Hand-over note after the visit to the regional education authority

The authority buys teaching robots for its technical colleges by open tender. The next lot needs a small 3D-printed servo pan-tilt mount that points a light camera or distance sensor. We should plan for 200 a year. Pupils assemble and repair the mounts, so hand tools must do, and the tender wants motors that several suppliers can deliver.

**What it must do**
- Carry 50 g, centred up to 10 mm in front of the mounting face.
- Turn ±90° in pan and ±90° in tilt, at 600°/s free-running on 6 V, and hold any pose through a 45-minute lesson.
- Stand unfixed on a bench, at rest, in any pose with that payload.
- Once screwed down, survive a pupil's hand: 30 N straight down on the middle of the level payload face, or 5 N sideways there along the tilt axis.

**What it must fit**
- Robot deck: flat and closed, with four M2.5 threads on a 40 mm square, screwed from above. Nothing may stick out underneath.
- Payload carriers: M2 screws and nuts, two rows of four at 10 mm pitch.
- Controller: three-pin servo headers at 2.54 mm pitch, 4.8 to 6 V, 2 A for both axes together. The headers are up to 100 mm from the mount's edge.

**Limits, without payload**
- Foot within 55 mm square, height within 100 mm in any pose.
- Moving parts within a 90 mm circle about the centre of the foot.
- Mass up to 75 g.
- Indoor use, 5 to 35 °C.

We are a small robotics workshop with filament and resin printers, a laser cutter, a bench mill, a drill press and an electronics bench. Regular suppliers cover fasteners, motors, bearings, cable, sheet metal, turned parts and mouldings.

# The design

**What 50 g at arm's length asks for**

The hardest pose is tilt at 90°, with the payload level with the tilt axis. If the payload face is 23.5 mm from that axis, the payload's centre is 33.5 mm out. It asks for 0.05 kg × 9.81 × 33.5 mm = 0.016 N·m, and the moving bracket brings that to about 0.017 N·m.

A 9 g micro servo stalls at 0.147 N·m on 6 V. I allow a third of that continuously, 0.049 N·m, so it holds the pose with almost three times the torque needed. At 4.8 V the stall torque falls to about 0.118 N·m, and a third of that, 0.039 N·m, is still over twice the need. Standard-size servos weigh about 40 g each, and two would break the 75 g limit on their own. Two micro servos draw 2 × 0.7 A = 1.4 A at stall, within the 2 A supply, and many suppliers sell this pattern.

Both axes are driven directly. A 2:1 gear stage would double a torque that already suffices, halve the speed and cut the travel to ±45°.

**Keeping it upright on the bench**

The unfixed mount tips most easily with the payload tilted toward -y, because the pan axis is 5.5 mm off centre on that side. I take low masses, without the leads, to be safe: 23 g for the base, 21 g for the panning head and 5 g for the bracket. The common centre of mass is then (50 × 39 + 21 × 5.5 + 5 × 21) / 99 = 22 mm out. The foot's edge is at 24.5 mm. That narrow margin decides the layout of the head.

The tilt servo could lie flat. Its tabs would then reach 21.6 mm from the tilt axis, and the bracket would have to swing round them with a wall, payload nuts and a gap between. That puts the payload face about 28.5 mm out and the centre of mass on the tipping edge. Stood on end with its shaft at the top, the servo has its long end pointing down, where the bracket never goes. This costs height, which we have.

The pan axis is off centre because the servo's case, not its shaft, is centred in the top plate. With the shaft centred, one tab screw would be 19.5 mm out, beyond the edge of the 38.6 mm plate.

**Two legs for a pupil's hand**

A bracket on one leg would be simpler, but 30 N pressed on its middle acts about 17 mm from the servo's spline and puts 0.5 N·m of bending on a plastic shaft. With two legs, each side takes 15 N. The second leg turns on a 6.8 mm printed bushing in a 7 mm bore. Pressure there is 15 / (6.8 × 2.7) = 0.8 MPa, low enough to do without a ball bearing.

The bracket's plate is 44 × 18 × 2.5 mm. Taken as freely supported over 38 mm, it sees 15 N × 14 mm = 210 N·mm at the inner payload holes. The section left there is 11 mm³, which gives 19 MPa, or about 38 MPa at the holes' edges, against about 50 MPa for PLA along its layers. If the second leg took all of the sideways 5 N, it would see 5 × 19 / 21 = 4.5 MPa of bending below its gusset, across the layers, where PLA bears roughly 25 MPa.

**Getting the bracket over the shaft**

The bracket goes on from above, over a finished head. Its driven leg passes the spline's tip with 0.3 mm to spare, and its other leg passes the idler boss with the same. The arm horn therefore goes in afterwards from outside, through an 8.4 mm hole and into a pocket in the leg.

Four ribs stand 0.1 mm into the arm's flanks and take up the play. At stall the loaded pair, at radii 5.5 and 15 mm, carries 0.147 N·m / 9.5 mm = 15 N a rib. Two small screws keep the arm on its seat.

**The base and the hanging pan servo**

The base is two plates on four bought nylon standoffs, M3 × 20, on a 30 mm square. The servo reaches 18.2 mm below the top plate. That leaves 1.8 mm above the bottom plate, where a 24.5 mm window gives the servo's lead more room to turn back. Countersunk screws from below sit 0.1 mm under the mounting face. The top plate's corners are cut so that a driver reaches the deck screws.

The pan servo hangs from two M2 screws that grip only 2.2 mm of plate. The sideways push loads each with 5 N × 63.5 mm / 6.05 mm / 2 = 26 N, and the downward push loads the nearer one with 21 N. I estimate that they strip near 170 N. Tabs on top of the plate would spare the threads but lift the head 5 mm on the same posts.

The round horn drives the head through two screws at 9 mm radius, 8 N each at stall. There is no thrust bearing, so the servo's own shaft carries the head and whatever presses on it. The sideways push bends it with 5 N × 49.5 mm = 0.25 N·m at the horn's face, which has to be tested.

**Seven prints, each with its own bed face**

At 200 a year, seven pieces make 1,400 prints and no mould is needed. PLA is stiff, prints accurately and suits a classroom at 35 °C. All pieces are printed solid.

- The plates lie flat. The main body stands on its horn face, and the hollow for the horn's ring has a 45° roof.
- The cap is printed top down, with its pegs up.
- The idler plate and bushing are printed in 0.1 mm layers with the pivot upright, so their round faces come out round.
- The bracket is printed on its payload face. Its pivot bore then lies on its side and would print out of round, so it is drilled from the driven side through the hub's hole, which keeps both ends in line. The two pilots for the arm's screws are drilled in the same set-up.

M2 screws form their own threads in 1.7 mm pilots.

**Leads that follow the head**

The tilt lead leaves through a notch in the cap, arches over and runs down the back of the housing in two clips. It then hangs in a loop to a slot in the top plate. The loop is 45 mm long, and pan at +90° should take about 41 mm. Two clips on the bottom plate relieve the servos of a light pull on the leads. On the +y side, where they leave, the servos' own leads and plugs reach a controller 100 mm away without extensions.

**Order of assembly and repair**

1. Set both servos to mid-travel.
2. Build the base with the pan servo.
3. Screw the round horn under the empty body, press it on the spline and fit its centre screw through the body's floor.
4. Fit the tilt servo, cap and idler plate.
5. Lower the bracket, then fit bushing, pivot screw and arm horn.
6. Clip in the leads, set the controller to stop each axis at ±90° and sweep both axes.

The tilt servo's lower screw crosses the way to the pan horn's centre screw. Changing the pan servo therefore means emptying the head first.

**Check against the brief**

- Payload of 50 g, held at 90°: met on torque, 0.017 of 0.039 N·m at 4.8 V. Servo temperature over 45 minutes: to be tested.
- Travel ±90° on both axes: free in geometry and met only if suppliers confirm the servo travel specified, to be tested at the ends. The spline's 20 teeth set a horn in steps of 18°, so up to 9° can be lost at one end, and servos that turn just ±90° would miss the need. Both are therefore specified with at least 2 × (90 + 9) = 198° of travel, and the controller is set to stop each axis at ±90° to spare the lead. The lead's slack is to be tested too.
- 600°/s on 6 V: not shown yet. The drive is entered at just 600°/s, without margin, and the servo's order text names no speed. The speed must be added there and measured on servos as bought. It is slower at 4.8 V.
- Standing unfixed: met at rest, 22 mm against 24.5 mm. A payload centred 15 mm out would leave almost no margin, and a fast move can tip the mount, so it should be screwed down for driving.
- 30 N down and 5 N sideways: met in the bracket by calculation. To be tested at both servos' shafts and at the pan servo's tab threads.
- Deck: met, four 3 mm holes on 40 mm, flat underneath.
- Payload holes: met, eight of 2.5 mm at 10 mm pitch. At the idler end a nut fits only with a flat against the gusset.
- Controller and supply: met, 1.4 A of 2 A. Reach of 100 mm: met on the +y side, where the tilt lead has nearly 120 mm beyond its clip. On the far side the way round the foot adds about 75 mm, which makes 175 mm. The tilt lead alone would end about 55 mm short there, so a 150 mm extension is packed with each mount and takes it to nearly 270 mm: met. The pan lead, with some 185 mm beyond its clip, has only about 10 mm to spare, so its reach must be tried with the servo as bought.
- Foot: met, 49.5 mm. Height: met, 88 mm at the highest point of the swing. Circle: met, 77 mm.
- Mass: met by estimate, about 65 g: 55 g with sparse infill, plus 7 g because the prints are solid and 3 g for the extension.
- Indoor use at 5 to 35 °C: the room alone stays 20 °C below PLA's softening near 55 °C, but the servos add heat. The 45-minute test must therefore run at 35 °C and measure the prints beside them. A hot car would soften PLA.
- Hand tools: met, with hex keys of 1.3 to 2.5 mm and a small cross-head driver. How many repairs the threads in PLA stand is to be tested. Several motor suppliers: met for the servo's pattern, still to be asked for 198° of travel and 600°/s on 6 V.
- 200 a year: met by printing, as four sets a week leave one printer 42 hours for each set of seven small prints. Not costed.

Three weak spots remain. The pan servo's plastic shaft takes every push on the head. The joints go limp without power, so a payload can sink. The top plate's short threads must be tightened gently, to 0.04 N·m.

The release waits for the motor suppliers' word on 198° of travel and 600°/s, and for the tests named above. If the pan servo's shaft fails, the head needs a bearing of its own on the top plate.

design.py (build123d, millimetres) builds the pieces and their assembly, and ends with product, the parts list, where each made piece names the folder of its shop programs. Its other words: bodies: what moves as one, the first standing still; joints: a tree, each at 0 in the pose drawn; cables: drawn only; order: each copy with the way it comes from, and how far; show: about six seconds of the product at work; carries: the load of its use; yearly: how many are made in a year; spec: the ratings, loads, sizes and flows of such a product; drives: what moves each axis; tools: tool points with their payload.

FILE: design.py
"""Printed pan-tilt mount for two 9 g servos."""
import math

from build123d import *

# Screws: thread, length, head diameter, head height, key or recess
FRAME_SCREW = (3, 10, 5.5, 3, 2.5)  # ISO 4762 M3x10
BASE_SCREW = (3, 10, 6.72, 1.86, 2)  # ISO 10642 M3x10
COVER_SCREW = (2, 8, 3.8, 2, 1.5)  # M2x8 socket head, forms its thread in the print
TAB_SCREW = (2, 6, 3.8, 2, 1.5)  # M2x6 socket head, likewise
CROSS_SCREW = (2, 12, 3.8, 2, 1.5)  # M2x12 socket head, likewise, for the tilt servo's lower tab
PIVOT_SCREW = (2, 10, 3.8, 1.3, 1.3)  # M2x10 button head, likewise
DISC_SCREW = (1.7, 8, 3.2, 1.4, 1.7)  # washer-head tapping screw 1.7x8
DISC_WASHER = (5, 0.7)  # diameter and thickness of the washer on its head
HORN_SCREW = (1.7, 5, 3.2, 1.4, 1.7)  # pan-head tapping screw 1.7x5
ARM_SCREW = (1.4, 4, 2.7, 1, 1.4)  # pan-head screw for plastics 1.4x4 with a blunt end
M2_PITCH, DISC_PITCH, ARM_PITCH = 0.4, 0.6, 0.5
M2_CLEAR, M3_CLEAR = 2.4, 3.4
M2_PILOT, DISC_PILOT, HORN_PILOT, ARM_PILOT = 1.7, 1.4, 1.3, 1.1
PLAY = 0.25  # a side, round a servo in its pocket
PUSH = 0.1  # a side, round a spigot in an upright printed seat; the seat prints small by about as much
LOCATE = 0.2  # a side, where a piece drops into a print
RUN = 0.1  # a side, round the bushing's journal in its drilled bore
PASS = 0.3  # a side, where printed faces pass each other
END_PLAY = 0.3  # on each side of the idler leg; the horn alone sets the bracket along its axis
LEAD_IN = 0.4
BED_EDGE = 0.3  # chamfer of edges on the print bed, and of small mouths

# Micro servo of the SG90 class; heights count from the upper face of its tabs
SERVO_L, SERVO_W, SERVO_CORNER = 22.6, 12.1, 0.6
SHAFT_OFFSET = 5.5  # from the middle of the case
TAB_SPAN, TAB_T, TAB_PITCH, TAB_HOLE, TAB_SLIT = 32.2, 2.5, 28, 2.2, 1.1
SERVO_DEPTH = 18.2
SHOULDER_H, HEAD_H, HEAD_D = 4, 8, 11.8
IDLER_GEAR_D, IDLER_GEAR_Y = 5.5, 6  # the hump over the gear pin
COVER_H, SEAM = 4.2, 0.2  # bottom cover
CASE_SCREW_D, CASE_SCREW_INSET = 2, 1.6
LEAD_EXIT, LEAD_RECESS = 5, 1  # above the bottom of the case, and into it
SPLINE_D, SPLINE_ROOT, SPLINE_TEETH, SPLINE_TOP, SPLINE_BORE, SPLINE_PLAY = 4.8, 4.4, 20, 11.7, 4.6, 0.01
GEAR_D, GEAR_Z, GEAR_T, STEM_D, STEM_L, SERVO_PLAY = 9.4, 4.2, 2.6, 1.4, 9, 0.05  # output gear

# Horns
HUB_D, HUB_Z = 7, 8.4
HORN_T, HORN_TOP, HORN_WEB, HORN_RECESS = 2, 14, 1.3, 4.6
RIM_H, HORN_CLEAR = 1, 0.2  # square-edged ring round the centre screw
DISC_D, DISC_SCREW_R = 22, 9
DISC_HOLE, DISC_HOLE_PITCH = 1.2, 3
ARM_L, ARM_T, ARM_TIP_D, ARM_ROOT_W = 16, 1.4, 4, 6
ARM_HOLE, ARM_HOLE_PITCH, ARM_HOLES = 1, 2, 6
ARM_SCREW_RADII = (ARM_L, ARM_L - 4 * ARM_HOLE_PITCH)

# Base
GRID = 10
PLATE_T = 2.5
FRAME_W, EAR_PITCH, EAR_W, EAR_HOLE = 40, 4 * GRID, 9.5, 3
WINDOW_W, CORNER = 24.5, 2.5
POST_PITCH, POST_H, POST_AF, POST_THREAD = 3 * GRID, 20, 5.5, 9
POST_TURNS = (23, 49, 40, 30)  # as each hexagon comes to rest
DECK_W, DECK_RECESS, DECK_RECESS_L = 38.6, 3, 12
SINK = 0.1  # of the countersunk heads below the mounting face
SLOT_X, SLOT_W, SLOT_L, SLOT_CORNER = 11.2, 3, 12, 0.6
POCKET_L, POCKET_W = SERVO_L + 2 * PLAY, SERVO_W + 2 * PLAY

# Housing, about the pan axis
BODY_D, WALL_END = 23.5, 9.2
LUG_BLEND, LUG_DROP = 1.5, 0.8  # root of the lugs that carry the idler plate; the lower one ends under the floor
AXIS_H = 26  # tilt axis above the round horn
TAB_SEAT_X, IDLER_X = -4.5, 11.5
FLOOR_H = AXIS_H - SHAFT_OFFSET - POCKET_L / 2
BODY_H = FLOOR_H + POCKET_L
CAP_T, CAP_EDGE = 4.5, 1.2
CAP_SCREW_Y, CAP_RECESS_W, CAP_RECESS_H = 8.8, 4.2, 2
NOTCH_W, NOTCH_X = 4, 5.2
UPPER_TAB_H, LOWER_TAB_H = (AXIS_H - SHAFT_OFFSET + way * TAB_PITCH / 2 for way in (1, -1))
ACCESS_D = 3.8  # way to the pan horn's centre screw
PEG_D, PEG_H, PEG_X, PEG_Y = 2, 1.6, 3.6, 8.8  # locate the cap
CONE_D, CONE_H = 3, 1  # locate the idler plate
PILOT_DEPTH, DISC_PILOT_DEPTH, CROSS_PILOT_DEPTH = 6.2, 6.7, 10.2
IDLER_T, IDLER_EDGE = 2.5, 0.5
IDLER_LOW_H, IDLER_HIGH_H, IDLER_SCREW_Y = 4.2, BODY_H + CAP_T / 2, 4
BOSS_D, BOSS_TOP_D = 12, 10
FLANGE_D, FLANGE_T = 8.6, 1
BORE_D, SPIGOT_H = 7, 1.6  # the idler leg's bore, and how deep the bushing stands in the boss
JOURNAL_D = BORE_D - 2 * RUN

# Bracket, about the tilt axis
BRACKET_L, BRACKET_W, REACH, LIP = 44, 18, 23.5, 0.6
PAYLOAD_HOLE = 2.5
NUT_AF, NUT_ROOM = 4, 2  # ISO 4032 M2 payload nut, and the room under the plate for it and its screw's tip
LEG_W, LEG_T, LEG_EDGE, GUSSET = 16, 3, 1.5, 2
PAD_W, PAD_T, PAD_Z, PAD_EDGE = 15, 3, 5, 1.5
CHEEK_T, CHEEK_Z = 1.3, 7
HUB_HOLE = 8.4
RIB_D, RIB_RAMP, RIB_RADII, CRUSH = 1.6, 0.6, (5.5, 15), 0.1  # crush ribs, and how far each stands into the horn's flank
ARM_PILOT_DEPTH = 2.8  # blind, with the drill's point beyond
LEG_X = BRACKET_L / 2 - LEG_T
ARM_SEAT_X = TAB_SEAT_X - TAB_T - HORN_TOP + ARM_T
BOSS_H = LEG_X - CHEEK_T - END_PLAY - IDLER_X - IDLER_T
SEAT_H = IDLER_T + BOSS_H - SPIGOT_H
BUSH_L = BRACKET_L / 2 - IDLER_X - SEAT_H

# Leads and plugs: JR servo plug, three sockets at 2.54 mm
WIRE_D, WIRE_PITCH = 1.1, 1.15
LEAD_W = 2 * WIRE_PITCH + WIRE_D
CLIP_L, CLIP_H, CLIP_JAW, CLIP_ROOT, HOOK_H, HOOK_W = 6, 2.1, 1.2, 0.6, 0.6, 0.5  # printed clips; their hooks press 0.1 into a lead's outer wires
WALL_CLIP_TURN, WALL_CLIP_HEIGHTS = 55, (16, 25.5)  # on the back of the housing
PAN_CLIP_X, TILT_CLIP_X, BASE_CLIP_Y = -8, -3, 19.5  # on the back of the bottom plate
PLUG_L, PLUG_W, PLUG_T, PLUG_PITCH = 14, 7.9, 2.6, 2.54
PLUG_KEY, PLUG_ENTRY, PLUG_SOCKET, PLUG_SOCKET_L = 0.6, 1.7, 0.9, 6
LATCH_L, LATCH_W, LATCH_X = 2.5, 1.5, 8.5
PAN_PLUG_AT, PAN_PLUG_TURN = (-81, 191), 133
TILT_PLUG_AT, TILT_PLUG_TURN = (-55.5, 126.5), 100

# Heights above the floor, on which the bottom plate lies flat
POST_Z = PLATE_T
DECK_Z = POST_Z + POST_H
BODY_Z = DECK_Z + HORN_TOP
TILT_Z = BODY_Z + AXIS_H
PAN_Y = -SHAFT_OFFSET

ON = (Align.CENTER, Align.CENTER, Align.MIN)
UNDER = (Align.CENTER, Align.CENTER, Align.MAX)
X, Y, Z = Vector(1, 0, 0), Vector(0, 1, 0), Vector(0, 0, 1)

# Pilot holes of the printed pieces: mouth, way in, diameter, depth
# The pan servo's two screws grip the top plate's thickness only and stand 1 proud of it: they are tightened to 0.04 N m, half of what strips them.
# All other screws enter 1.8 diameters or more.
DECK_PILOTS = [((0, way * TAB_PITCH / 2, 0), (0, 0, 1), M2_PILOT, PLATE_T) for way in (1, -1)]
BODY_PILOTS = [
    *[((0, way * CAP_SCREW_Y, BODY_H), (0, 0, -1), M2_PILOT, PILOT_DEPTH) for way in (1, -1)],
    *[((0, way * DISC_SCREW_R, 0), (0, 0, 1), DISC_PILOT, DISC_PILOT_DEPTH) for way in (1, -1)],
    ((IDLER_X, 0, IDLER_LOW_H), (-1, 0, 0), M2_PILOT, PILOT_DEPTH),
    ((TAB_SEAT_X, 0, LOWER_TAB_H), (1, 0, 0), M2_PILOT, CROSS_PILOT_DEPTH),  # on both sides of the way to the centre screw
]
CAP_PILOTS = [
    *[((IDLER_X, way * IDLER_SCREW_Y, IDLER_HIGH_H - BODY_H), (-1, 0, 0), M2_PILOT, PILOT_DEPTH) for way in (1, -1)],
    ((TAB_SEAT_X, 0, UPPER_TAB_H - BODY_H), (1, 0, 0), M2_PILOT, PILOT_DEPTH),
]
IDLER_PILOTS = [((0, 0, SEAT_H), (0, 0, -1), M2_PILOT, SEAT_H)]
BRACKET_PILOTS = [((ARM_SEAT_X, 0, r), (1, 0, 0), ARM_PILOT, ARM_PILOT_DEPTH) for r in ARM_SCREW_RADII]


def facing(at, way):
    """A place whose z axis points that way."""
    return Location(Plane(origin=at, z_dir=way))


def cut_corners(length, width, corner):
    """Outline of a rectangle with its corners cut at 45 degrees."""
    x, y = length / 2, width / 2
    half = [(x, corner - y), (x, y - corner), (x - corner, y), (corner - x, y)]
    return half + [(-u, -v) for u, v in half]


def spline_outline(grow):
    """The 20-tooth, 4.8 mm output spline of micro servos."""
    radii = (SPLINE_D / 2 + grow, SPLINE_ROOT / 2 + grow)
    turns = [k * math.pi / SPLINE_TEETH for k in range(2 * SPLINE_TEETH)]
    return [(radii[k % 2] * math.cos(a), radii[k % 2] * math.sin(a)) for k, a in enumerate(turns)]


def pilot_holes(pilots):
    """The room of pilot holes, each with its lead-in."""
    with BuildPart() as holes:
        for at, way, d, depth in pilots:
            with Locations(facing(at, way)):
                Cylinder(d / 2, depth, align=ON)
                Cone(d / 2 + BED_EDGE, d / 2, BED_EDGE, align=ON)
    return holes.part


def lead_clip():
    """Two jaws that hook over a flat lead and pinch its edges. The lead lies on y = 0 and runs along z; one end slopes, to print on a wall."""
    half, hook = LEAD_W / 2, LEAD_W / 2 - HOOK_W
    with BuildPart() as clip:
        with BuildSketch():
            Polygon((half, -CLIP_ROOT), (half + CLIP_JAW, -CLIP_ROOT), (half + CLIP_JAW, CLIP_H), (hook + LEAD_IN, CLIP_H),
                    (hook, CLIP_H - LEAD_IN), (hook, HOOK_H + HOOK_W), (half, HOOK_H), align=None)
            mirror(about=Plane.YZ)
        extrude(amount=CLIP_L)
        split(bisect_by=Plane(origin=(0, -CLIP_ROOT, 0), z_dir=Z - Y), keep=Keep.TOP)
    return clip.part


def housing_outline():
    """The round housing with the lug that carries the idler plate, blended at its root."""
    with BuildSketch() as outline:
        Circle(BODY_D / 2)
        Rectangle(BODY_D, POCKET_W, align=(Align.MIN, Align.CENTER))
        fillet(outline.vertices().filter_by_position(Axis.X, 0, IDLER_X), LUG_BLEND)
        split(bisect_by=Plane.YZ.offset(IDLER_X), keep=Keep.BOTTOM)
    return outline.sketch


def make_bottom_plate():
    with BuildPart() as plate:
        with BuildSketch():
            Rectangle(FRAME_W, FRAME_W)
            for turn in (45, -45):
                Rectangle(EAR_PITCH * math.sqrt(2), EAR_W, rotation=turn)
            with GridLocations(EAR_PITCH, EAR_PITCH, 2, 2):
                RegularPolygon(EAR_W / 2, 8, major_radius=False, rotation=22.5)
            Polygon(*cut_corners(WINDOW_W, WINDOW_W, CORNER), mode=Mode.SUBTRACT)
        extrude(amount=PLATE_T)
        chamfer(plate.edges().group_by(Axis.Z)[0], BED_EDGE)
        with GridLocations(EAR_PITCH, EAR_PITCH, 2, 2):
            Hole(EAR_HOLE / 2)
        # Countersinks for ISO 10642 M3, so that the plate lies flat
        with Locations(facing((0, 0, 0), -Z)):
            with GridLocations(POST_PITCH, POST_PITCH, 2, 2):
                CounterSinkHole(M3_CLEAR / 2, BASE_SCREW[2] / 2 + SINK, counter_sink_angle=90)
        # Clips that relieve the leads of a pull on their plugs
        with Locations(*[Plane(origin=(x, BASE_CLIP_Y, PLATE_T), x_dir=X, z_dir=-Y) for x in (PAN_CLIP_X, TILT_CLIP_X)]):
            add(lead_clip())
    return plate.part


def make_top_plate():
    edge, half = DECK_W / 2, DECK_RECESS_L / 2
    recess = [(edge, half + DECK_RECESS), (edge - DECK_RECESS, half), (edge - DECK_RECESS, -half), (edge, -half - DECK_RECESS)]
    with BuildPart() as plate:
        with BuildSketch():
            Polygon(*cut_corners(DECK_W, DECK_W, CORNER))
            with PolarLocations(0, 4):
                Polygon(*recess, align=None, mode=Mode.SUBTRACT)
            Rectangle(POCKET_W, POCKET_L, mode=Mode.SUBTRACT)
            with Locations((SLOT_X, 0)):
                RectangleRounded(SLOT_W, SLOT_L, SLOT_CORNER, mode=Mode.SUBTRACT)
        extrude(amount=PLATE_T)
        # The slot's upper edge is broken for the lead
        chamfer(plate.faces().sort_by(Axis.Z)[-1].inner_wires().sort_by(Axis.X)[-1].edges(), BED_EDGE)
        chamfer(plate.edges().group_by(Axis.Z)[0], BED_EDGE)
        with GridLocations(POST_PITCH, POST_PITCH, 2, 2):
            Hole(M3_CLEAR / 2)
        add(pilot_holes(DECK_PILOTS), mode=Mode.SUBTRACT)
    return plate.part


def make_main_body():
    tab_end = AXIS_H - SHAFT_OFFSET - TAB_SPAN / 2 - PLAY
    with BuildPart() as body:
        extrude(housing_outline(), amount=FLOOR_H)
        with Locations((WALL_END, 0, FLOOR_H - LUG_DROP)):
            Box(BODY_D, BODY_D, LUG_DROP, align=(Align.MIN, Align.CENTER, Align.MIN), mode=Mode.SUBTRACT)
        # Two rounded walls with the servo's slot between them
        with BuildSketch(Plane.XY.offset(FLOOR_H)):
            Circle(BODY_D / 2)
            Rectangle(2 * WALL_END, BODY_D + 2, mode=Mode.INTERSECT)
            Rectangle(BODY_D, POCKET_W, mode=Mode.SUBTRACT)
        extrude(amount=POCKET_L)
        chamfer(body.edges().group_by(Axis.Z)[-1].filter_by(Axis.X), LEAD_IN)
        # Seat of the lower tab
        with Locations((TAB_SEAT_X, 0, tab_end)):
            Box(BODY_D, POCKET_W, BODY_H, align=(Align.MAX, Align.CENTER, Align.MIN), mode=Mode.SUBTRACT)
        with Locations((-WALL_END, 0, tab_end)):
            Box(BODY_D, BODY_D, BODY_H, align=(Align.MAX, Align.CENTER, Align.MIN), mode=Mode.SUBTRACT)
        # Seat of the horn's ring, roofed at 45 degrees, and the way to its centre screw
        with BuildSketch(Plane.XZ):
            seat, deep, way_in = HUB_D / 2 + PUSH, RIM_H + LOCATE, ACCESS_D / 2
            Polygon((0, 0), (seat + BED_EDGE, 0), (seat, BED_EDGE), (seat, deep), (way_in, deep + seat - way_in),
                    (way_in, FLOOR_H - LEAD_IN), (way_in + LEAD_IN, FLOOR_H), (0, FLOOR_H), align=None)
        revolve(mode=Mode.SUBTRACT)
        # Sockets for the cap's pegs and cones for the idler plate
        with Locations((PEG_X, PEG_Y, BODY_H), (-PEG_X, -PEG_Y, BODY_H)):
            CounterSinkHole(PEG_D / 2 + LOCATE, PEG_D / 2 + LOCATE + BED_EDGE, PEG_H + LEAD_IN, 90)
        with Locations(*[facing((IDLER_X, way * IDLER_SCREW_Y, IDLER_LOW_H), X) for way in (1, -1)]):
            Cone(CONE_D / 2, CONE_D / 2 - CONE_H, CONE_H, align=ON)
        # Clips that keep the tilt lead on the wall, clear of the bracket's sweep
        with Locations(*[Rot(Z=WALL_CLIP_TURN - 90) * Pos(0, BODY_D / 2, h) for h in WALL_CLIP_HEIGHTS]):
            add(lead_clip())
        add(pilot_holes(BODY_PILOTS), mode=Mode.SUBTRACT)
    return body.part


def make_body_top():
    with BuildPart() as cap:
        extrude(housing_outline(), amount=CAP_T)
        chamfer(cap.edges().group_by(Axis.Z)[-1].sort_by(Axis.X)[:-1], CAP_EDGE)
        split(bisect_by=Plane.YZ.offset(-WALL_END), keep=Keep.TOP)
        # Seat of the upper tab, and the notch for the lead
        with BuildSketch():
            with Locations((TAB_SEAT_X, 0)):
                Rectangle(BODY_D, POCKET_W, align=(Align.MAX, Align.CENTER))
            with Locations((NOTCH_X, 0)):
                Rectangle(BODY_D, NOTCH_W, align=(Align.MIN, Align.CENTER))
        extrude(amount=CAP_T, mode=Mode.SUBTRACT)
        # Screw recesses, open to the side
        with BuildSketch(Plane.XY.offset(CAP_T)):
            with GridLocations(0, 2 * CAP_SCREW_Y + CAP_RECESS_W, 1, 2):
                SlotCenterToCenter(CAP_RECESS_W, CAP_RECESS_W, rotation=90)
        extrude(amount=-CAP_RECESS_H, mode=Mode.SUBTRACT)
        with GridLocations(0, 2 * CAP_SCREW_Y, 1, 2):
            Hole(M2_CLEAR / 2)
        # Pegs that locate it on the main body
        with Locations((PEG_X, PEG_Y), (-PEG_X, -PEG_Y)):
            Cylinder(PEG_D / 2, PEG_H, align=UNDER)
        chamfer(cap.edges().group_by(Axis.Z)[0], BED_EDGE)
        add(pilot_holes(CAP_PILOTS), mode=Mode.SUBTRACT)
    return cap.part


def make_body_idler():
    """Lies on its inner face, with the pivot on the z axis and its top toward +y."""
    top = BODY_H + CAP_T - AXIS_H
    with BuildPart() as idler:
        with BuildSketch() as outline:
            with Locations((0, top)):
                Rectangle(POCKET_W, BODY_H + CAP_T, align=(Align.CENTER, Align.MAX))
            chamfer(outline.vertices().group_by(Axis.Y)[-1], CAP_EDGE)
        extrude(amount=IDLER_T)
        chamfer(idler.edges().group_by(Axis.Z)[-1].filter_by(Axis.Y), IDLER_EDGE)
        with Locations((0, 0, IDLER_T)):
            Cone(BOSS_D / 2, BOSS_TOP_D / 2, BOSS_H, align=ON)
        # Seat of the bushing
        with Locations((0, 0, SEAT_H)):
            Cylinder(JOURNAL_D / 2 + PUSH, SPIGOT_H, align=ON, mode=Mode.SUBTRACT)
        chamfer(idler.faces().sort_by(Axis.Z)[-1].inner_wires().edges(), BED_EDGE)
        with Locations((0, IDLER_LOW_H - AXIS_H), *[(way * IDLER_SCREW_Y, IDLER_HIGH_H - AXIS_H) for way in (1, -1)]):
            Hole(M2_CLEAR / 2)
        # Sockets for the main body's cones
        with Locations(*[(way * IDLER_SCREW_Y, IDLER_LOW_H - AXIS_H) for way in (1, -1)]):
            Cone(CONE_D / 2 + LOCATE, CONE_D / 2 - CONE_H, CONE_H + LOCATE, align=ON, mode=Mode.SUBTRACT)
        add(pilot_holes(IDLER_PILOTS), mode=Mode.SUBTRACT)
    return idler.part


def make_idler_bushing():
    with BuildPart() as bush:
        Cylinder(FLANGE_D / 2, FLANGE_T, align=ON)
        Cylinder(JOURNAL_D / 2, BUSH_L, align=ON)
        chamfer(bush.edges().group_by(Axis.Z)[0] + bush.edges().group_by(Axis.Z)[-1], BED_EDGE)
        Hole(M2_CLEAR / 2)
    return bush.part


def make_u_bracket():
    outer, under = BRACKET_L / 2, REACH - PLATE_T
    with BuildPart() as bracket:
        # Two round-ended legs
        with BuildSketch(Plane.YZ.offset(LEG_X)):
            Circle(LEG_W / 2)
            Rectangle(LEG_W, REACH, align=(Align.CENTER, Align.MIN))
        extrude(amount=LEG_T)
        chamfer(bracket.faces().sort_by(Axis.X)[-1].edges().sort_by(Axis.Z)[:-1], LEG_EDGE)
        mirror(about=Plane.YZ)
        chamfer(bracket.faces().filter_by(Axis.X).sort_by(Axis.X)[1].edges().sort_by(Axis.Z)[:-1], (LEG_W - PAD_W) / 2)
        # Payload plate, its long edges bevelled from below
        with BuildSketch(Plane.YZ):
            side, bevel = BRACKET_W / 2, PLATE_T - LIP
            Polygon((bevel - side, under), (side - bevel, under), (side, REACH - LIP), (side, REACH), (-side, REACH), (-side, REACH - LIP), align=None)
        extrude(amount=outer, both=True)
        with BuildSketch(Plane.XY.offset(REACH)):
            Polygon(*cut_corners(BRACKET_L, BRACKET_W, CORNER))
        extrude(amount=-REACH - LEG_W, mode=Mode.INTERSECT)
        # Idler leg: a gusset under the plate and a thicker cheek round the pivot
        with BuildSketch(Plane.XZ):
            Polygon((LEG_X, under - GUSSET), (LEG_X, REACH - LIP), (LEG_X - GUSSET - bevel, REACH - LIP), align=None)
        extrude(amount=LEG_W / 2, both=True)
        with BuildSketch(Plane.YZ.offset(LEG_X)):
            Circle(LEG_W / 2)
            Rectangle(LEG_W, CHEEK_Z + CHEEK_T, align=(Align.CENTER, Align.MIN))
        cheek = extrude(amount=-CHEEK_T, mode=Mode.PRIVATE)
        add(cheek.chamfer(BED_EDGE, None, cheek.faces().sort_by(Axis.X)[0].edges().sort_by(Axis.Z)[:-1]))
        with BuildSketch(Plane.XZ):
            Polygon((LEG_X - CHEEK_T, CHEEK_Z), (LEG_X, CHEEK_Z + CHEEK_T), (LEG_X - CHEEK_T, CHEEK_Z + CHEEK_T), align=None)
        extrude(amount=LEG_W / 2, both=True, mode=Mode.SUBTRACT)
        # Stepped bore that runs on the bushing
        with Locations(facing((outer, 0, 0), X)):
            CounterBoreHole(BORE_D / 2, FLANGE_D / 2 + PASS, FLANGE_T + END_PLAY, LEG_T + CHEEK_T)
        with Locations(facing((outer - FLANGE_T - END_PLAY, 0, 0), -X)):
            Cone(BORE_D / 2 + BED_EDGE, BORE_D / 2, BED_EDGE, align=ON, mode=Mode.SUBTRACT)
        # Driven leg: the pad that backs the horn's arm
        with BuildSketch(Plane.XY.offset(PAD_Z)) as pad:
            with Locations((-LEG_X, 0)):
                Rectangle(PAD_T, PAD_W, align=(Align.MIN, Align.CENTER))
            fillet(pad.vertices().group_by(Axis.X)[-1], PAD_EDGE)
        extrude(amount=REACH - LIP - PAD_Z)
        # Pocket for the horn's arm, and the way for its hub
        with BuildSketch(Plane.YZ.offset(-outer)):
            root, tip = ARM_ROOT_W / 2 + LOCATE, ARM_TIP_D / 2 + LOCATE
            Circle(HUB_HOLE / 2)
            Polygon((-root, 0), (root, 0), (tip, ARM_L), (-tip, ARM_L), align=None)
            with Locations((0, ARM_L)):
                Circle(tip)
        extrude(amount=outer + ARM_SEAT_X, mode=Mode.SUBTRACT)
        with Locations(facing((-outer, 0, 0), -X)):
            Hole(HUB_HOLE / 2, LEG_T)
        chamfer(bracket.faces().sort_by(Axis.X)[0].inner_wires().edges(), LEAD_IN)
        # Four ramped crush ribs centre the arm and pass its torque without play; two screws keep it on its seat
        flanks = [(ARM_ROOT_W + (ARM_TIP_D - ARM_ROOT_W) * r / ARM_L) / 2 for r in RIB_RADII]
        with Locations(*[facing((ARM_SEAT_X, way * (flank - CRUSH + RIB_D / 2), r), -X) for r, flank in zip(RIB_RADII, flanks) for way in (1, -1)]):
            Cylinder(RIB_D / 2, ARM_T, align=ON)
            with Locations((0, 0, ARM_T)):
                Cone(RIB_D / 2, RIB_D / 2 - LEAD_IN, RIB_RAMP, align=ON)
        add(pilot_holes(BRACKET_PILOTS), mode=Mode.SUBTRACT)
        with Locations((0, 0, REACH)):
            with GridLocations(GRID, GRID, 4, 2):
                Hole(PAYLOAD_HOLE / 2, PLATE_T)
        # Recesses in the pad for the nuts of the two holes beside it
        with BuildSketch(Plane.XY.offset(under)):
            with Locations(*[(-1.5 * GRID, way * GRID / 2) for way in (1, -1)]):
                RegularPolygon(NUT_AF / 2 + LOCATE, 6, major_radius=False, rotation=30)
        extrude(amount=-NUT_ROOM, mode=Mode.SUBTRACT)
    return bracket.part


def make_servo_case():
    """The output stands on the z axis, the tabs' upper face on z = 0; the lead leaves toward -y."""
    with BuildPart() as case:
        with BuildSketch(Plane.XY.offset(-SERVO_DEPTH)):
            with Locations((0, SHAFT_OFFSET)):
                RectangleRounded(SERVO_W, SERVO_L, SERVO_CORNER)
        extrude(amount=SERVO_DEPTH + SHOULDER_H)
        chamfer(case.edges().group_by(Axis.Z)[0] + case.edges().group_by(Axis.Z)[-1], SEAM)
        # Seams between gear cover, middle case and bottom cover
        with BuildSketch(Plane.XY.offset(COVER_H - SERVO_DEPTH), Plane.XY.offset(-TAB_T - 2 * SEAM)):
            with Locations((0, SHAFT_OFFSET)):
                Rectangle(SERVO_W + 1, SERVO_L + 1)
                RectangleRounded(SERVO_W - 2 * SEAM, SERVO_L - 2 * SEAM, SERVO_CORNER, mode=Mode.SUBTRACT)
        extrude(amount=SEAM, mode=Mode.SUBTRACT)
        # Tabs with slit holes
        with BuildSketch():
            with Locations((0, SHAFT_OFFSET)):
                RectangleRounded(SERVO_W, TAB_SPAN, SERVO_CORNER)
                with GridLocations(0, TAB_PITCH, 1, 2):
                    Circle(TAB_HOLE / 2, mode=Mode.SUBTRACT)
                with GridLocations(0, TAB_SPAN, 1, 2):
                    Rectangle(TAB_SLIT, TAB_SPAN - TAB_PITCH, mode=Mode.SUBTRACT)
        extrude(amount=-TAB_T)
        # Gear head
        with BuildSketch():
            Circle(HEAD_D / 2)
            with Locations((0, IDLER_GEAR_Y)):
                Circle(IDLER_GEAR_D / 2)
            with Locations((0, SHAFT_OFFSET)):
                Rectangle(SERVO_W, SERVO_L - 2 * SEAM, mode=Mode.INTERSECT)
        extrude(amount=HEAD_H)
        # Journal, gear room and stem bearing of the output
        with Locations((0, 0, GEAR_Z - SERVO_PLAY)):
            Cylinder(SPLINE_D / 2 + SERVO_PLAY, HEAD_H, align=ON, mode=Mode.SUBTRACT)
            Cylinder(GEAR_D / 2 + SEAM, GEAR_T + 2 * SERVO_PLAY, align=ON, mode=Mode.SUBTRACT)
            Cylinder(STEM_D / 2 + SERVO_PLAY, STEM_L + SEAM, align=UNDER, mode=Mode.SUBTRACT)
        # Lead exit
        with Locations((0, SHAFT_OFFSET - SERVO_L / 2, LEAD_EXIT - SERVO_DEPTH)):
            Box(3 * WIRE_PITCH + SEAM, 2 * LEAD_RECESS, WIRE_D + 2 * SEAM, mode=Mode.SUBTRACT)
        # Heads of the four case screws
        with BuildSketch(Plane.XY.offset(-SERVO_DEPTH)):
            with Locations((0, SHAFT_OFFSET)):
                with GridLocations(SERVO_W - 2 * CASE_SCREW_INSET, SERVO_L - 2 * CASE_SCREW_INSET, 2, 2):
                    Circle(CASE_SCREW_D / 2 + SEAM)
                    Circle(CASE_SCREW_D / 2, mode=Mode.SUBTRACT)
                    for turn in (0, 90):
                        Rectangle(CASE_SCREW_D - 3 * SEAM, 1.5 * SEAM, rotation=turn)
        extrude(amount=3 * SEAM, mode=Mode.SUBTRACT)
    return case.part


def make_servo_output():
    with BuildPart() as output:
        with Locations((0, 0, GEAR_Z)):
            Cylinder(GEAR_D / 2, GEAR_T, align=ON)
            Cylinder(SPLINE_D / 2, HUB_Z - SEAM - GEAR_Z, align=ON)
            Cylinder(STEM_D / 2, STEM_L, align=UNDER)
        with BuildSketch(Plane.XY.offset(SPLINE_TOP)):
            Polygon(*spline_outline(-SPLINE_PLAY), align=None)
        extrude(amount=HEAD_H - SPLINE_TOP)
        with Locations((0, 0, SPLINE_TOP)):
            Hole(HORN_PILOT / 2, SPLINE_BORE)
    return output.part


def make_horn(outline, thickness, hole, places):
    """A horn as it sits on the servo: its plate, and the diameter and places of its moulded holes."""
    with BuildPart() as horn:
        with BuildSketch(Plane.XY.offset(HORN_TOP)):
            add(outline)
            with Locations(*places):
                Circle(hole / 2, mode=Mode.SUBTRACT)
        extrude(amount=-thickness)
        with Locations((0, 0, HUB_Z)):
            Cylinder(HUB_D / 2, HORN_TOP + RIM_H - HUB_Z, align=ON)
        chamfer(horn.edges().group_by(Axis.Z)[0], BED_EDGE)
        with BuildSketch(Plane.XY.offset(SPLINE_TOP)):
            Polygon(*spline_outline(SPLINE_PLAY), align=None)
        extrude(amount=HUB_Z - SPLINE_TOP, mode=Mode.SUBTRACT)
        with Locations((0, 0, HUB_Z)):
            Cone((SPLINE_D + HORN_CLEAR) / 2, (SPLINE_D + HORN_CLEAR) / 2 - LEAD_IN, LEAD_IN, align=ON, mode=Mode.SUBTRACT)
        with Locations((0, 0, HORN_TOP + RIM_H)):
            CounterBoreHole((HORN_SCREW[0] + HORN_CLEAR) / 2, HORN_RECESS / 2, HORN_TOP + RIM_H - SPLINE_TOP - HORN_WEB)
    return horn.part


def make_round_horn():
    with BuildSketch() as disc:
        Circle(DISC_D / 2)
    radii = [way * (DISC_SCREW_R - k * DISC_HOLE_PITCH) for k in range(2) for way in (1, -1)]
    return make_horn(disc.sketch, HORN_T, DISC_HOLE, [(0, r) for r in radii] + [(r, 0) for r in radii])


def make_arm_horn():
    with BuildSketch() as arm:
        Polygon((-ARM_ROOT_W / 2, 0), (-ARM_TIP_D / 2, -ARM_L), (ARM_TIP_D / 2, -ARM_L), (ARM_ROOT_W / 2, 0), align=None)
        with Locations((0, -ARM_L)):
            Circle(ARM_TIP_D / 2)
    return make_horn(arm.sketch, ARM_T, ARM_HOLE, [(0, k * ARM_HOLE_PITCH - ARM_L) for k in range(ARM_HOLES)])


def make_standoff():
    with BuildPart() as post:
        with BuildSketch():
            RegularPolygon(POST_AF / 2, 6, major_radius=False)
        extrude(amount=POST_H)
        with Locations(facing((0, 0, POST_H), Z), facing((0, 0, 0), -Z)):
            Hole(FRAME_SCREW[0] / 2, POST_THREAD)
    return post.part


def make_socket_screw(d, length, head_d, head_h, key):
    with BuildPart() as screw:
        Cylinder(head_d / 2, head_h, align=ON)
        fillet(screw.edges().sort_by(Axis.Z)[-1], d / 10)
        Cylinder(d / 2, length, align=UNDER)
        chamfer(screw.edges().sort_by(Axis.Z)[0], d / 8)
        with BuildSketch(Plane.XY.offset(head_h)):
            RegularPolygon(key / 2, 6, major_radius=False)
        extrude(amount=-0.55 * head_h, mode=Mode.SUBTRACT)
    return screw.part


def make_countersunk_screw(d, length, head_d, head_h, key):
    with BuildPart() as screw:
        Cone(d / 2, head_d / 2, head_h, align=UNDER)
        Cylinder(d / 2, length, align=UNDER)
        chamfer(screw.edges().sort_by(Axis.Z)[0], d / 10)
        with BuildSketch():
            RegularPolygon(key / 2, 6, major_radius=False)
        extrude(amount=-0.6 * head_h, mode=Mode.SUBTRACT)
    return screw.part


def make_button_screw(d, length, head_d, head_h, key):
    with BuildPart() as screw:
        with BuildSketch(Plane.XZ):
            with BuildLine():
                Polyline((0.85 * key, head_h), (0, head_h), (0, -length), (3 * d / 8, -length), (d / 2, d / 8 - length), (d / 2, 0), (head_d / 2, 0), (head_d / 2, 0.2))
                RadiusArc((head_d / 2, 0.2), (0.85 * key, head_h), -head_d / 2)
            make_face()
        revolve()
        with BuildSketch(Plane.XY.offset(head_h)):
            RegularPolygon(key / 2, 6, major_radius=False)
        extrude(amount=-0.7 * head_h, mode=Mode.SUBTRACT)
    return screw.part


def make_tapping_screw(d, length, head_d, head_h, recess, washer=None, blunt=False):
    point = (0.2 if blunt else 0.8) * d
    with BuildPart() as screw:
        Cylinder(head_d / 2, head_h, align=ON)
        fillet(screw.edges().sort_by(Axis.Z)[-1], head_h / 2)
        if washer:
            Cylinder(washer[0] / 2, washer[1], align=ON)
        Cylinder(d / 2, length - point, align=UNDER)
        with Locations((0, 0, -length)):
            Cone((d - point) / 2, d / 2, point, align=ON)
        with BuildSketch(Plane.XY.offset(head_h)):
            for turn in (0, 90):
                Rectangle(recess, recess / 4, rotation=turn)
        extrude(amount=-0.6 * head_h, mode=Mode.SUBTRACT)
    return screw.part


def make_plug():
    """The wires enter at the origin; the sockets open toward +x."""
    with BuildPart() as plug:
        Box(PLUG_L, PLUG_W, PLUG_T, align=(Align.MIN, Align.CENTER, Align.CENTER))
        # Keying chamfers
        chamfer(plug.edges().filter_by(Axis.X).group_by(Axis.Z)[0], PLUG_KEY)
        with BuildSketch(Plane.YZ):
            with GridLocations(PLUG_PITCH, 0, 3, 1):
                Rectangle(PLUG_ENTRY, PLUG_ENTRY)
        extrude(amount=LEAD_RECESS, mode=Mode.SUBTRACT)
        with BuildSketch(Plane.YZ.offset(PLUG_L)):
            with GridLocations(PLUG_PITCH, 0, 3, 1):
                Rectangle(PLUG_SOCKET, PLUG_SOCKET)
        extrude(amount=-PLUG_SOCKET_L, mode=Mode.SUBTRACT)
        # Windows of the contact latches
        with BuildSketch(Plane.XY.offset(PLUG_T / 2)):
            with Locations((LATCH_X, 0)):
                with GridLocations(0, PLUG_PITCH, 1, 3):
                    Rectangle(LATCH_L, LATCH_W)
        extrude(amount=-2 * SEAM, mode=Mode.SUBTRACT)
    return plug.part


HOUSING = Pos(0, PAN_Y, BODY_Z)
PAN_SERVO = Pos(0, PAN_Y, DECK_Z)
TILT_SERVO = Location(Plane(origin=(TAB_SEAT_X - TAB_T, PAN_Y, TILT_Z), x_dir=Y, z_dir=-X))
PAN_PLUG = Pos(*PAN_PLUG_AT, PLUG_W / 2) * Rot(Z=PAN_PLUG_TURN) * Rot(X=-90)
TILT_PLUG = Pos(*TILT_PLUG_AT, PLUG_T / 2) * Rot(Z=TILT_PLUG_TURN)
POSTS = [(x * POST_PITCH / 2, y * POST_PITCH / 2) for x, y in ((-1, -1), (1, -1), (1, 1), (-1, 1))]


def lead(plug, route):
    """Three wires side by side. A row of the route: body, middle of the lead, way along it, way across it."""
    wires = []
    for side, colour in zip((-1, 0, 1), (BROWN, RED, ORANGE)):
        through = [[body, list(Vector(at) + Vector(across).normalized() * side * WIRE_PITCH), list(Vector(way).normalized())] for body, at, way, across in route]
        socket = Plane(plug)
        through.append(["base", list(socket.from_local_coords((LEAD_RECESS, side * PLUG_PITCH, 0))), list(socket.x_dir)])
        wires.append({"d": WIRE_D, "finish": colour, "through": through})
    return wires


BROWN, RED, ORANGE = "#5a3328 plastic", "#d8323c plastic", "#f58a32 plastic"
EXIT_Z = DECK_Z - SERVO_DEPTH + LEAD_EXIT
EXIT_X = TAB_SEAT_X - TAB_T + SERVO_DEPTH - LEAD_EXIT
CAP_Z = BODY_Z + BODY_H + CAP_T
LOW = WIRE_D / 2 + 0.1  # a wire that lies on the floor
LOOP_Y, LOOP_R = LEAD_RECESS - SERVO_L / 2, 3.4  # the pan lead turns back under its servo
FRAME_LEAD_Z = PLATE_T + WIRE_D / 2  # a wire that lies on the bottom plate
WALL = Plane(HOUSING * Rot(Z=WALL_CLIP_TURN - 90) * Pos(0, (BODY_D + WIRE_D) / 2))  # where the tilt lead runs down the housing
ARCH_R, ARCH_LEAN = (WALL.origin.Y - PAN_Y) / 2, 0.6  # its arch over the cap, and how its three wires lean there


def over_frame(x, across):
    # From under the pan servo, a lead crosses the back of the bottom plate in its clip
    return [("base", (x, y, FRAME_LEAD_Z), Y, across) for y in (WINDOW_W / 2, FRAME_W / 2)]

PAN_ROUTE = [
    *[("base", (0, LOOP_Y - LOOP_R * math.sin(a), EXIT_Z - LOOP_R * (1 - math.cos(a))), (0, -math.cos(a), -math.sin(a)), (1, 0, 0))
      for a in map(math.radians, range(0, 181, 30))],
    ("base", (-4, 1, 2.7), (-0.55, 1, 0.05), (1, 0.55, 0)),
    *over_frame(PAN_CLIP_X, X),
    ("base", (-16.5, 37, LOW), (-0.5, 1, 0), (1, 0.5, 0)),
    ("base", (-26.5, 60, LOW), (-0.37, 1, 0), (1, 0.37, 0)),
    ("base", (-36, 87, LOW), (-0.35, 1, 0), (1, 0.35, 0)),
    ("base", (-44.5, 113.5, 1.5), (-0.3, 1, 0.07), (1, 0.3, 0)),
    ("base", (-50, 133, 3.3), (-0.33, 1, 0.04), (1, 0.33, -0.2)),
    ("base", (-57.5, 152, 3.3), (-0.45, 1, 0), (1, 0.45, -0.7)),
    ("base", (-74, 182.5, 3.8), (-0.65, 1, 0.03), (0, 0, -1)),
]
TILT_ROUTE = [
    ("housing", (EXIT_X, PAN_Y, TILT_Z + SERVO_L / 2 - SHAFT_OFFSET - LEAD_RECESS), Z, Y),
    # A short arch over the cap and down through both clips, 3 clear of the payload plate and over 1 of its nuts and screw tips
    *[("housing", (WALL.origin.X, PAN_Y + ARCH_R * (1 - math.cos(a)), CAP_Z + ARCH_R * math.sin(a)), (0, math.sin(a), math.cos(a)),
       (1, ARCH_LEAN * math.cos(a), -ARCH_LEAN * math.sin(a))) for a in map(math.radians, range(0, 181, 45))],
    ("housing", WALL.origin + Z * BODY_H, -Z, WALL.x_dir),
    ("housing", WALL.origin + Z * (WALL_CLIP_HEIGHTS[0] + 1), -Z, WALL.x_dir),
    # The slack for panning lies below the bracket's sweep: 45 from the lower clip to the slot, where pan +90 takes 41
    ("housing", (3, 10.5, 46), (-0.55, 0.75, -0.3), (0, -0.4, -0.9)),
    ("base", (3, 15, 31.5), (0.5, -0.6, -0.65), (-0.3, -0.8, 0.5)),
    ("base", (SLOT_X, 3.2, DECK_Z + PLATE_T / 2), (0.05, -0.4, -0.9), (0, -0.9, 0.4)),
    ("base", (10.3, 1.2, 10), (-0.25, 0, -1), (0, -1, 0)),
    ("base", (4.5, 3, 2.5), (-0.9, 0.4, -0.1), (-0.4, -0.9, 0)),
    *over_frame(TILT_CLIP_X, -X),
    ("base", (-13.5, 38.5, LOW + 0.8), (-0.55, 1, 0.03), (-1, -0.55, 0.3)),
    ("base", (-25, 60, 2), (-0.47, 1, 0), (-1, -0.47, 0)),
    ("base", (-36.5, 84, 2), (-0.45, 1, 0), (-1, -0.45, 0)),
    ("base", (-47.5, 108.5, 1.6), (-0.5, 1, 0), (-1, -0.5, 0)),
    ("base", (-52.5, 118.5, PLUG_T / 2), (-0.45, 1, 0), (-1, -0.45, 0)),
]

if __name__ == "__main__":
    servo_case, servo_output, standoff, plug = make_servo_case(), make_servo_output(), make_standoff(), make_plug()
    frame_screw, cover_screw, tab_screw = (make_socket_screw(*size) for size in (FRAME_SCREW, COVER_SCREW, TAB_SCREW))
    base_screw, horn_screw = make_countersunk_screw(*BASE_SCREW), make_tapping_screw(*HORN_SCREW)
    disc_screw, arm_screw = make_tapping_screw(*DISC_SCREW, washer=DISC_WASHER), make_tapping_screw(*ARM_SCREW, blunt=True)
    assembly = Compound(children=[
        Pos(0, 0, 0) * make_bottom_plate(),  # Bottom plate-1
        Pos(0, 0, DECK_Z) * make_top_plate(),  # Top plate-1
        HOUSING * make_main_body(),  # Main body-1
        HOUSING * Pos(0, 0, BODY_H) * make_body_top(),  # Body top-1
        HOUSING * Pos(IDLER_X, 0, AXIS_H) * Plane.YZ.location * make_body_idler(),  # Body idler-1
        facing((BRACKET_L / 2, PAN_Y, TILT_Z), -X) * make_idler_bushing(),  # Idler bushing-1
        Pos(0, PAN_Y, TILT_Z) * make_u_bracket(),  # U bracket-1
        *[place * servo_case for place in (PAN_SERVO, TILT_SERVO)],  # Servo case
        *[place * servo_output for place in (PAN_SERVO, TILT_SERVO)],  # Servo output
        PAN_SERVO * make_round_horn(),  # Round horn-1
        TILT_SERVO * make_arm_horn(),  # Arm horn-1
        *[Pos(x, y, POST_Z) * Rot(Z=turn) * standoff for (x, y), turn in zip(POSTS, POST_TURNS)],  # Standoff
        *[facing((x, y, SINK), -Z) * base_screw for x, y in POSTS],  # Base screw
        *[Pos(x, y, DECK_Z + PLATE_T) * frame_screw for x, y in POSTS],  # Frame screw
        *[facing((0, way * TAB_PITCH / 2, DECK_Z - TAB_T), -Z) * tab_screw for way in (-1, 1)],  # Tab screw
        HOUSING * facing((TAB_SEAT_X - TAB_T, 0, LOWER_TAB_H), -X) * make_socket_screw(*CROSS_SCREW),  # Cross screw-1
        *[Pos(0, PAN_Y + way * CAP_SCREW_Y, CAP_Z - CAP_RECESS_H) * cover_screw for way in (-1, 1)],  # Cover screw
        *[HOUSING * facing((IDLER_X + IDLER_T, y, h), X) * cover_screw for y, h in ((0, IDLER_LOW_H), (-IDLER_SCREW_Y, IDLER_HIGH_H), (IDLER_SCREW_Y, IDLER_HIGH_H))],  # Cover screw
        HOUSING * facing((TAB_SEAT_X - TAB_T, 0, UPPER_TAB_H), -X) * cover_screw,  # Cover screw-6
        facing((BRACKET_L / 2, PAN_Y, TILT_Z), X) * make_button_screw(*PIVOT_SCREW),  # Pivot screw-1
        *[HOUSING * facing((0, way * DISC_SCREW_R, -HORN_T), -Z) * disc_screw for way in (-1, 1)],  # Disc screw
        *[place * Pos(0, 0, SPLINE_TOP + HORN_WEB) * horn_screw for place in (PAN_SERVO, TILT_SERVO)],  # Horn screw
        *[TILT_SERVO * Pos(0, -r, HORN_TOP) * arm_screw for r in ARM_SCREW_RADII],  # Arm screw
        *[place * plug for place in (PAN_PLUG, TILT_PLUG)],  # Plug
    ])


def copies(name, first, last):
    return [f"{name}-{k}" for k in range(first, last + 1)]


def put(names, way, travel):
    return {"put": names, "from": list(way), "travel": travel}


def printed(folder):
    return {"folder": folder, "material": "PLA", "finish": "#12a2e6 plastic"}


def thread_forming(head, size, grams, pitch=M2_PITCH, finish="blackened steel"):
    d, length = size[:2]
    return {"bought": f"thread-forming {head} screw M{d} x {length}", "material": "bolt steel 23MnB4", "finish": finish, "grams": grams,
            "threads": [{"male": True, "d": d, "pitch": -pitch, "from": [0, 0, 0], "to": [0, 0, -length]}]}


STALL = 0.147  # N m at 6 V
SERVO = f"micro servo SG90 class 9 g, 4.8 to 6 V, 0.7 A stall, {STALL} N m, at least 198 degrees of travel, with three-wire lead"
product = {
    "name": "Printed servo pan-tilt mount",
    "yearly": 200,
    "pieces": {
        "Bottom plate": printed("bottom_plate"),
        "Top plate": printed("top_plate"),
        "Main body": printed("main_body"),
        "Body top": printed("body_top"),
        "Body idler": printed("body_idler"),
        "Idler bushing": printed("idler_bushing"),
        "U bracket": printed("u_bracket"),
        "Servo case": {"bought": SERVO, "material": "PC", "finish": "#141c78 plastic", "grams": 8.7},
        "Servo output": {"bought": SERVO, "material": "acetal (POM)", "finish": "white plastic", "grams": 0.3},
        # The horns are fitted as bought. Each is held on its seat while two screws form their thread through its moulded holes and on into the print, so they have no play.
        "Round horn": {"bought": "round servo horn 22 mm, 4.8 mm 20-tooth spline", "material": "PA6", "finish": "black plastic", "grams": 0.9},
        "Arm horn": {"bought": "single-arm servo horn 16 mm, 4.8 mm 20-tooth spline", "material": "PA6", "finish": "black plastic", "grams": 0.3},
        "Standoff": {"bought": "hexagon standoff M3 x 20, female both ends, nylon", "material": "PA6", "finish": "black plastic", "grams": 0.5,
                     "threads": [{"male": False, "d": 3, "pitch": 0.5, "from": [0, 0, a], "to": [0, 0, b]} for a, b in ((0, POST_THREAD), (POST_H, POST_H - POST_THREAD))]},
        "Frame screw": {"bought": "ISO4762 M3x10", "finish": "blackened steel"},
        "Base screw": {"bought": "ISO10642 M3x10", "finish": "blackened steel"},
        "Tab screw": thread_forming("socket head", TAB_SCREW, 0.3),
        "Cover screw": thread_forming("socket head", COVER_SCREW, 0.35),
        "Cross screw": thread_forming("socket head", CROSS_SCREW, 0.4),
        "Pivot screw": thread_forming("button head", PIVOT_SCREW, 0.3),
        "Disc screw": thread_forming("washer head", DISC_SCREW, 0.2, DISC_PITCH, "zinc steel"),
        "Horn screw": {"bought": "TAPPING 1.7x5", "finish": "zinc steel"},
        "Arm screw": thread_forming("pan head", ARM_SCREW, 0.07, ARM_PITCH, "zinc steel"),
        "Plug": {"bought": "JR servo plug, 3 sockets at 2.54 mm, 3 A", "material": "PA6", "finish": "black plastic", "grams": 0.4},
    },
    "bodies": {
        "base": ["Bottom plate-1", "Top plate-1", "Servo case-1"],
        "housing": ["Main body-1", "Body top-1", "Body idler-1", "Idler bushing-1", "Servo output-1", "Round horn-1", "Servo case-2", "Horn screw-1",
                    "Pivot screw-1", *copies("Disc screw", 1, 2), "Cross screw-1", *copies("Cover screw", 1, 6)],
        "bracket": ["U bracket-1", "Servo output-2", "Arm horn-1", "Horn screw-2", *copies("Arm screw", 1, 2)],
    },
    "joints": [
        {"name": "pan", "type": "hinge", "on": "base", "moves": "housing", "at": [0, PAN_Y, BODY_Z], "axis": [0, 0, 1], "range": [-90, 90]},
        {"name": "tilt", "type": "hinge", "on": "housing", "moves": "bracket", "at": [0, PAN_Y, TILT_Z], "axis": [1, 0, 0], "range": [-90, 90]},
    ],
    # Peak is the stall torque at 6 V, rated a third of it.
    "drives": [{"joint": joint, "by": [f"Servo case-{k}", f"Servo output-{k}"], "rated": round(STALL / 3, 3), "peak": STALL, "speed": 600, "brake": False} for k, joint in ((1, "pan"), (2, "tilt"))],
    # Against knocks and fast moves its four ears are screwed flat to a board (M2.5).
    "carries": [{"on": ["U bracket-1"], "newtons": 0.5}],
    "tools": [{"on": "U bracket-1", "at": [0, PAN_Y, TILT_Z + REACH], "payload_kg": 0.05}],
    # One rail: 4.8 to 6 V, 2 A, from the user's servo controller, on the red (plus) and brown (ground) wire of each plug.
    # Pan servo: Plug-1, 0.7 A at stall; orange carries its 50 Hz pulses. Its bridge, control chip and potentiometer are inside its case.
    # Tilt servo: Plug-2, likewise; its lead is clipped down the back of the housing and hangs in a loop from there to the top plate's slot, as slack for panning.
    # There is no brake and no stop button: cutting the rail stops both drives, and a payload may then sink to the end of the tilt servo's travel.
    # Both leads are clipped to the bottom plate, as strain relief for the slack and the servos.
    # Each flat lead is drawn as its three wires; the points of the free loop, which shifts as the head pans, are tied to the nearest body
    "cables": lead(PAN_PLUG, PAN_ROUTE) + lead(TILT_PLUG, TILT_ROUTE),
    # Both servos are driven to mid-travel before their horns go on.
    "order": [
        {"put": ["Bottom plate-1"]},
        put(copies("Standoff", 1, 4), Z, 25),
        put(copies("Base screw", 1, 4), -Z, 12),
        {"group": "deck", "steps": [
            {"put": ["Top plate-1"]},
            put(["Servo case-1", "Servo output-1"], -Z, 20),
            put(copies("Tab screw", 1, 2), -Z, 22),
        ]},
        put(["@deck"], Z, 30),
        put(copies("Frame screw", 1, 4), Z, 15),
        {"group": "turntable", "steps": [
            {"put": ["Main body-1"]},
            put(["Round horn-1"], -Z, 10),
            put(copies("Disc screw", 1, 2), -Z, 12),
        ]},
        put(["@turntable"], Z, 15),
        put(["Horn screw-1"], Z, 42),
        put(["Servo case-2", "Servo output-2"], Z, 35),
        put(["Cross screw-1"], -X, 22),
        put(["Body top-1"], Z, 12),
        put(copies("Cover screw", 1, 2), Z, 14),
        put(["Cover screw-6"], -X, 22),
        put(["Body idler-1"], X, 12),
        put(copies("Cover screw", 3, 5), X, 15),
        put(["U bracket-1"], Z, 25),
        put(["Idler bushing-1"], X, 10),
        put(["Pivot screw-1"], X, 14),
        put(["Arm horn-1"], -X, 12),
        put(["Horn screw-2", *copies("Arm screw", 1, 2)], -X, 10),
        # The plugs come crimped on the leads; here Plug-2 is threaded through the slot, and the leads are laid under the pan servo and pressed into their clips
        put(copies("Plug", 1, 2), Z, 15),
    ],
    "show": [
        {"move": {"pan": -90, "tilt": 45}, "seconds": 1.2},
        {"move": {"pan": 90, "tilt": 45}, "seconds": 1.7},
        {"move": {"pan": 45, "tilt": -90}, "seconds": 1.1},
        {"move": {"pan": -20, "tilt": 90}, "seconds": 1.3},
        {"move": {"pan": 0, "tilt": 0}, "seconds": 0.7},
    ],
    # Loads: each servo at stall, and a hand that presses the payload plate, or knocks it with the ears screwed down.
    # The mass is with solid prints, without the tilt lead's 3 g extension, which is packed loose.
    "spec": {"grams": 62, "volts": 6, "mates": [["Bottom plate-1", "holes 40"]],
             "loads": [{"joint": "pan", "newton_metres": STALL}, {"joint": "tilt", "newton_metres": STALL},
                       {"on": "U bracket-1", "newtons": 30, "way": [0, 0, -1], "at": [0, PAN_Y, TILT_Z + REACH]},
                       {"on": "U bracket-1", "newtons": 5, "way": [1, 0, 0], "at": [0, PAN_Y, TILT_Z + REACH]}]},
}
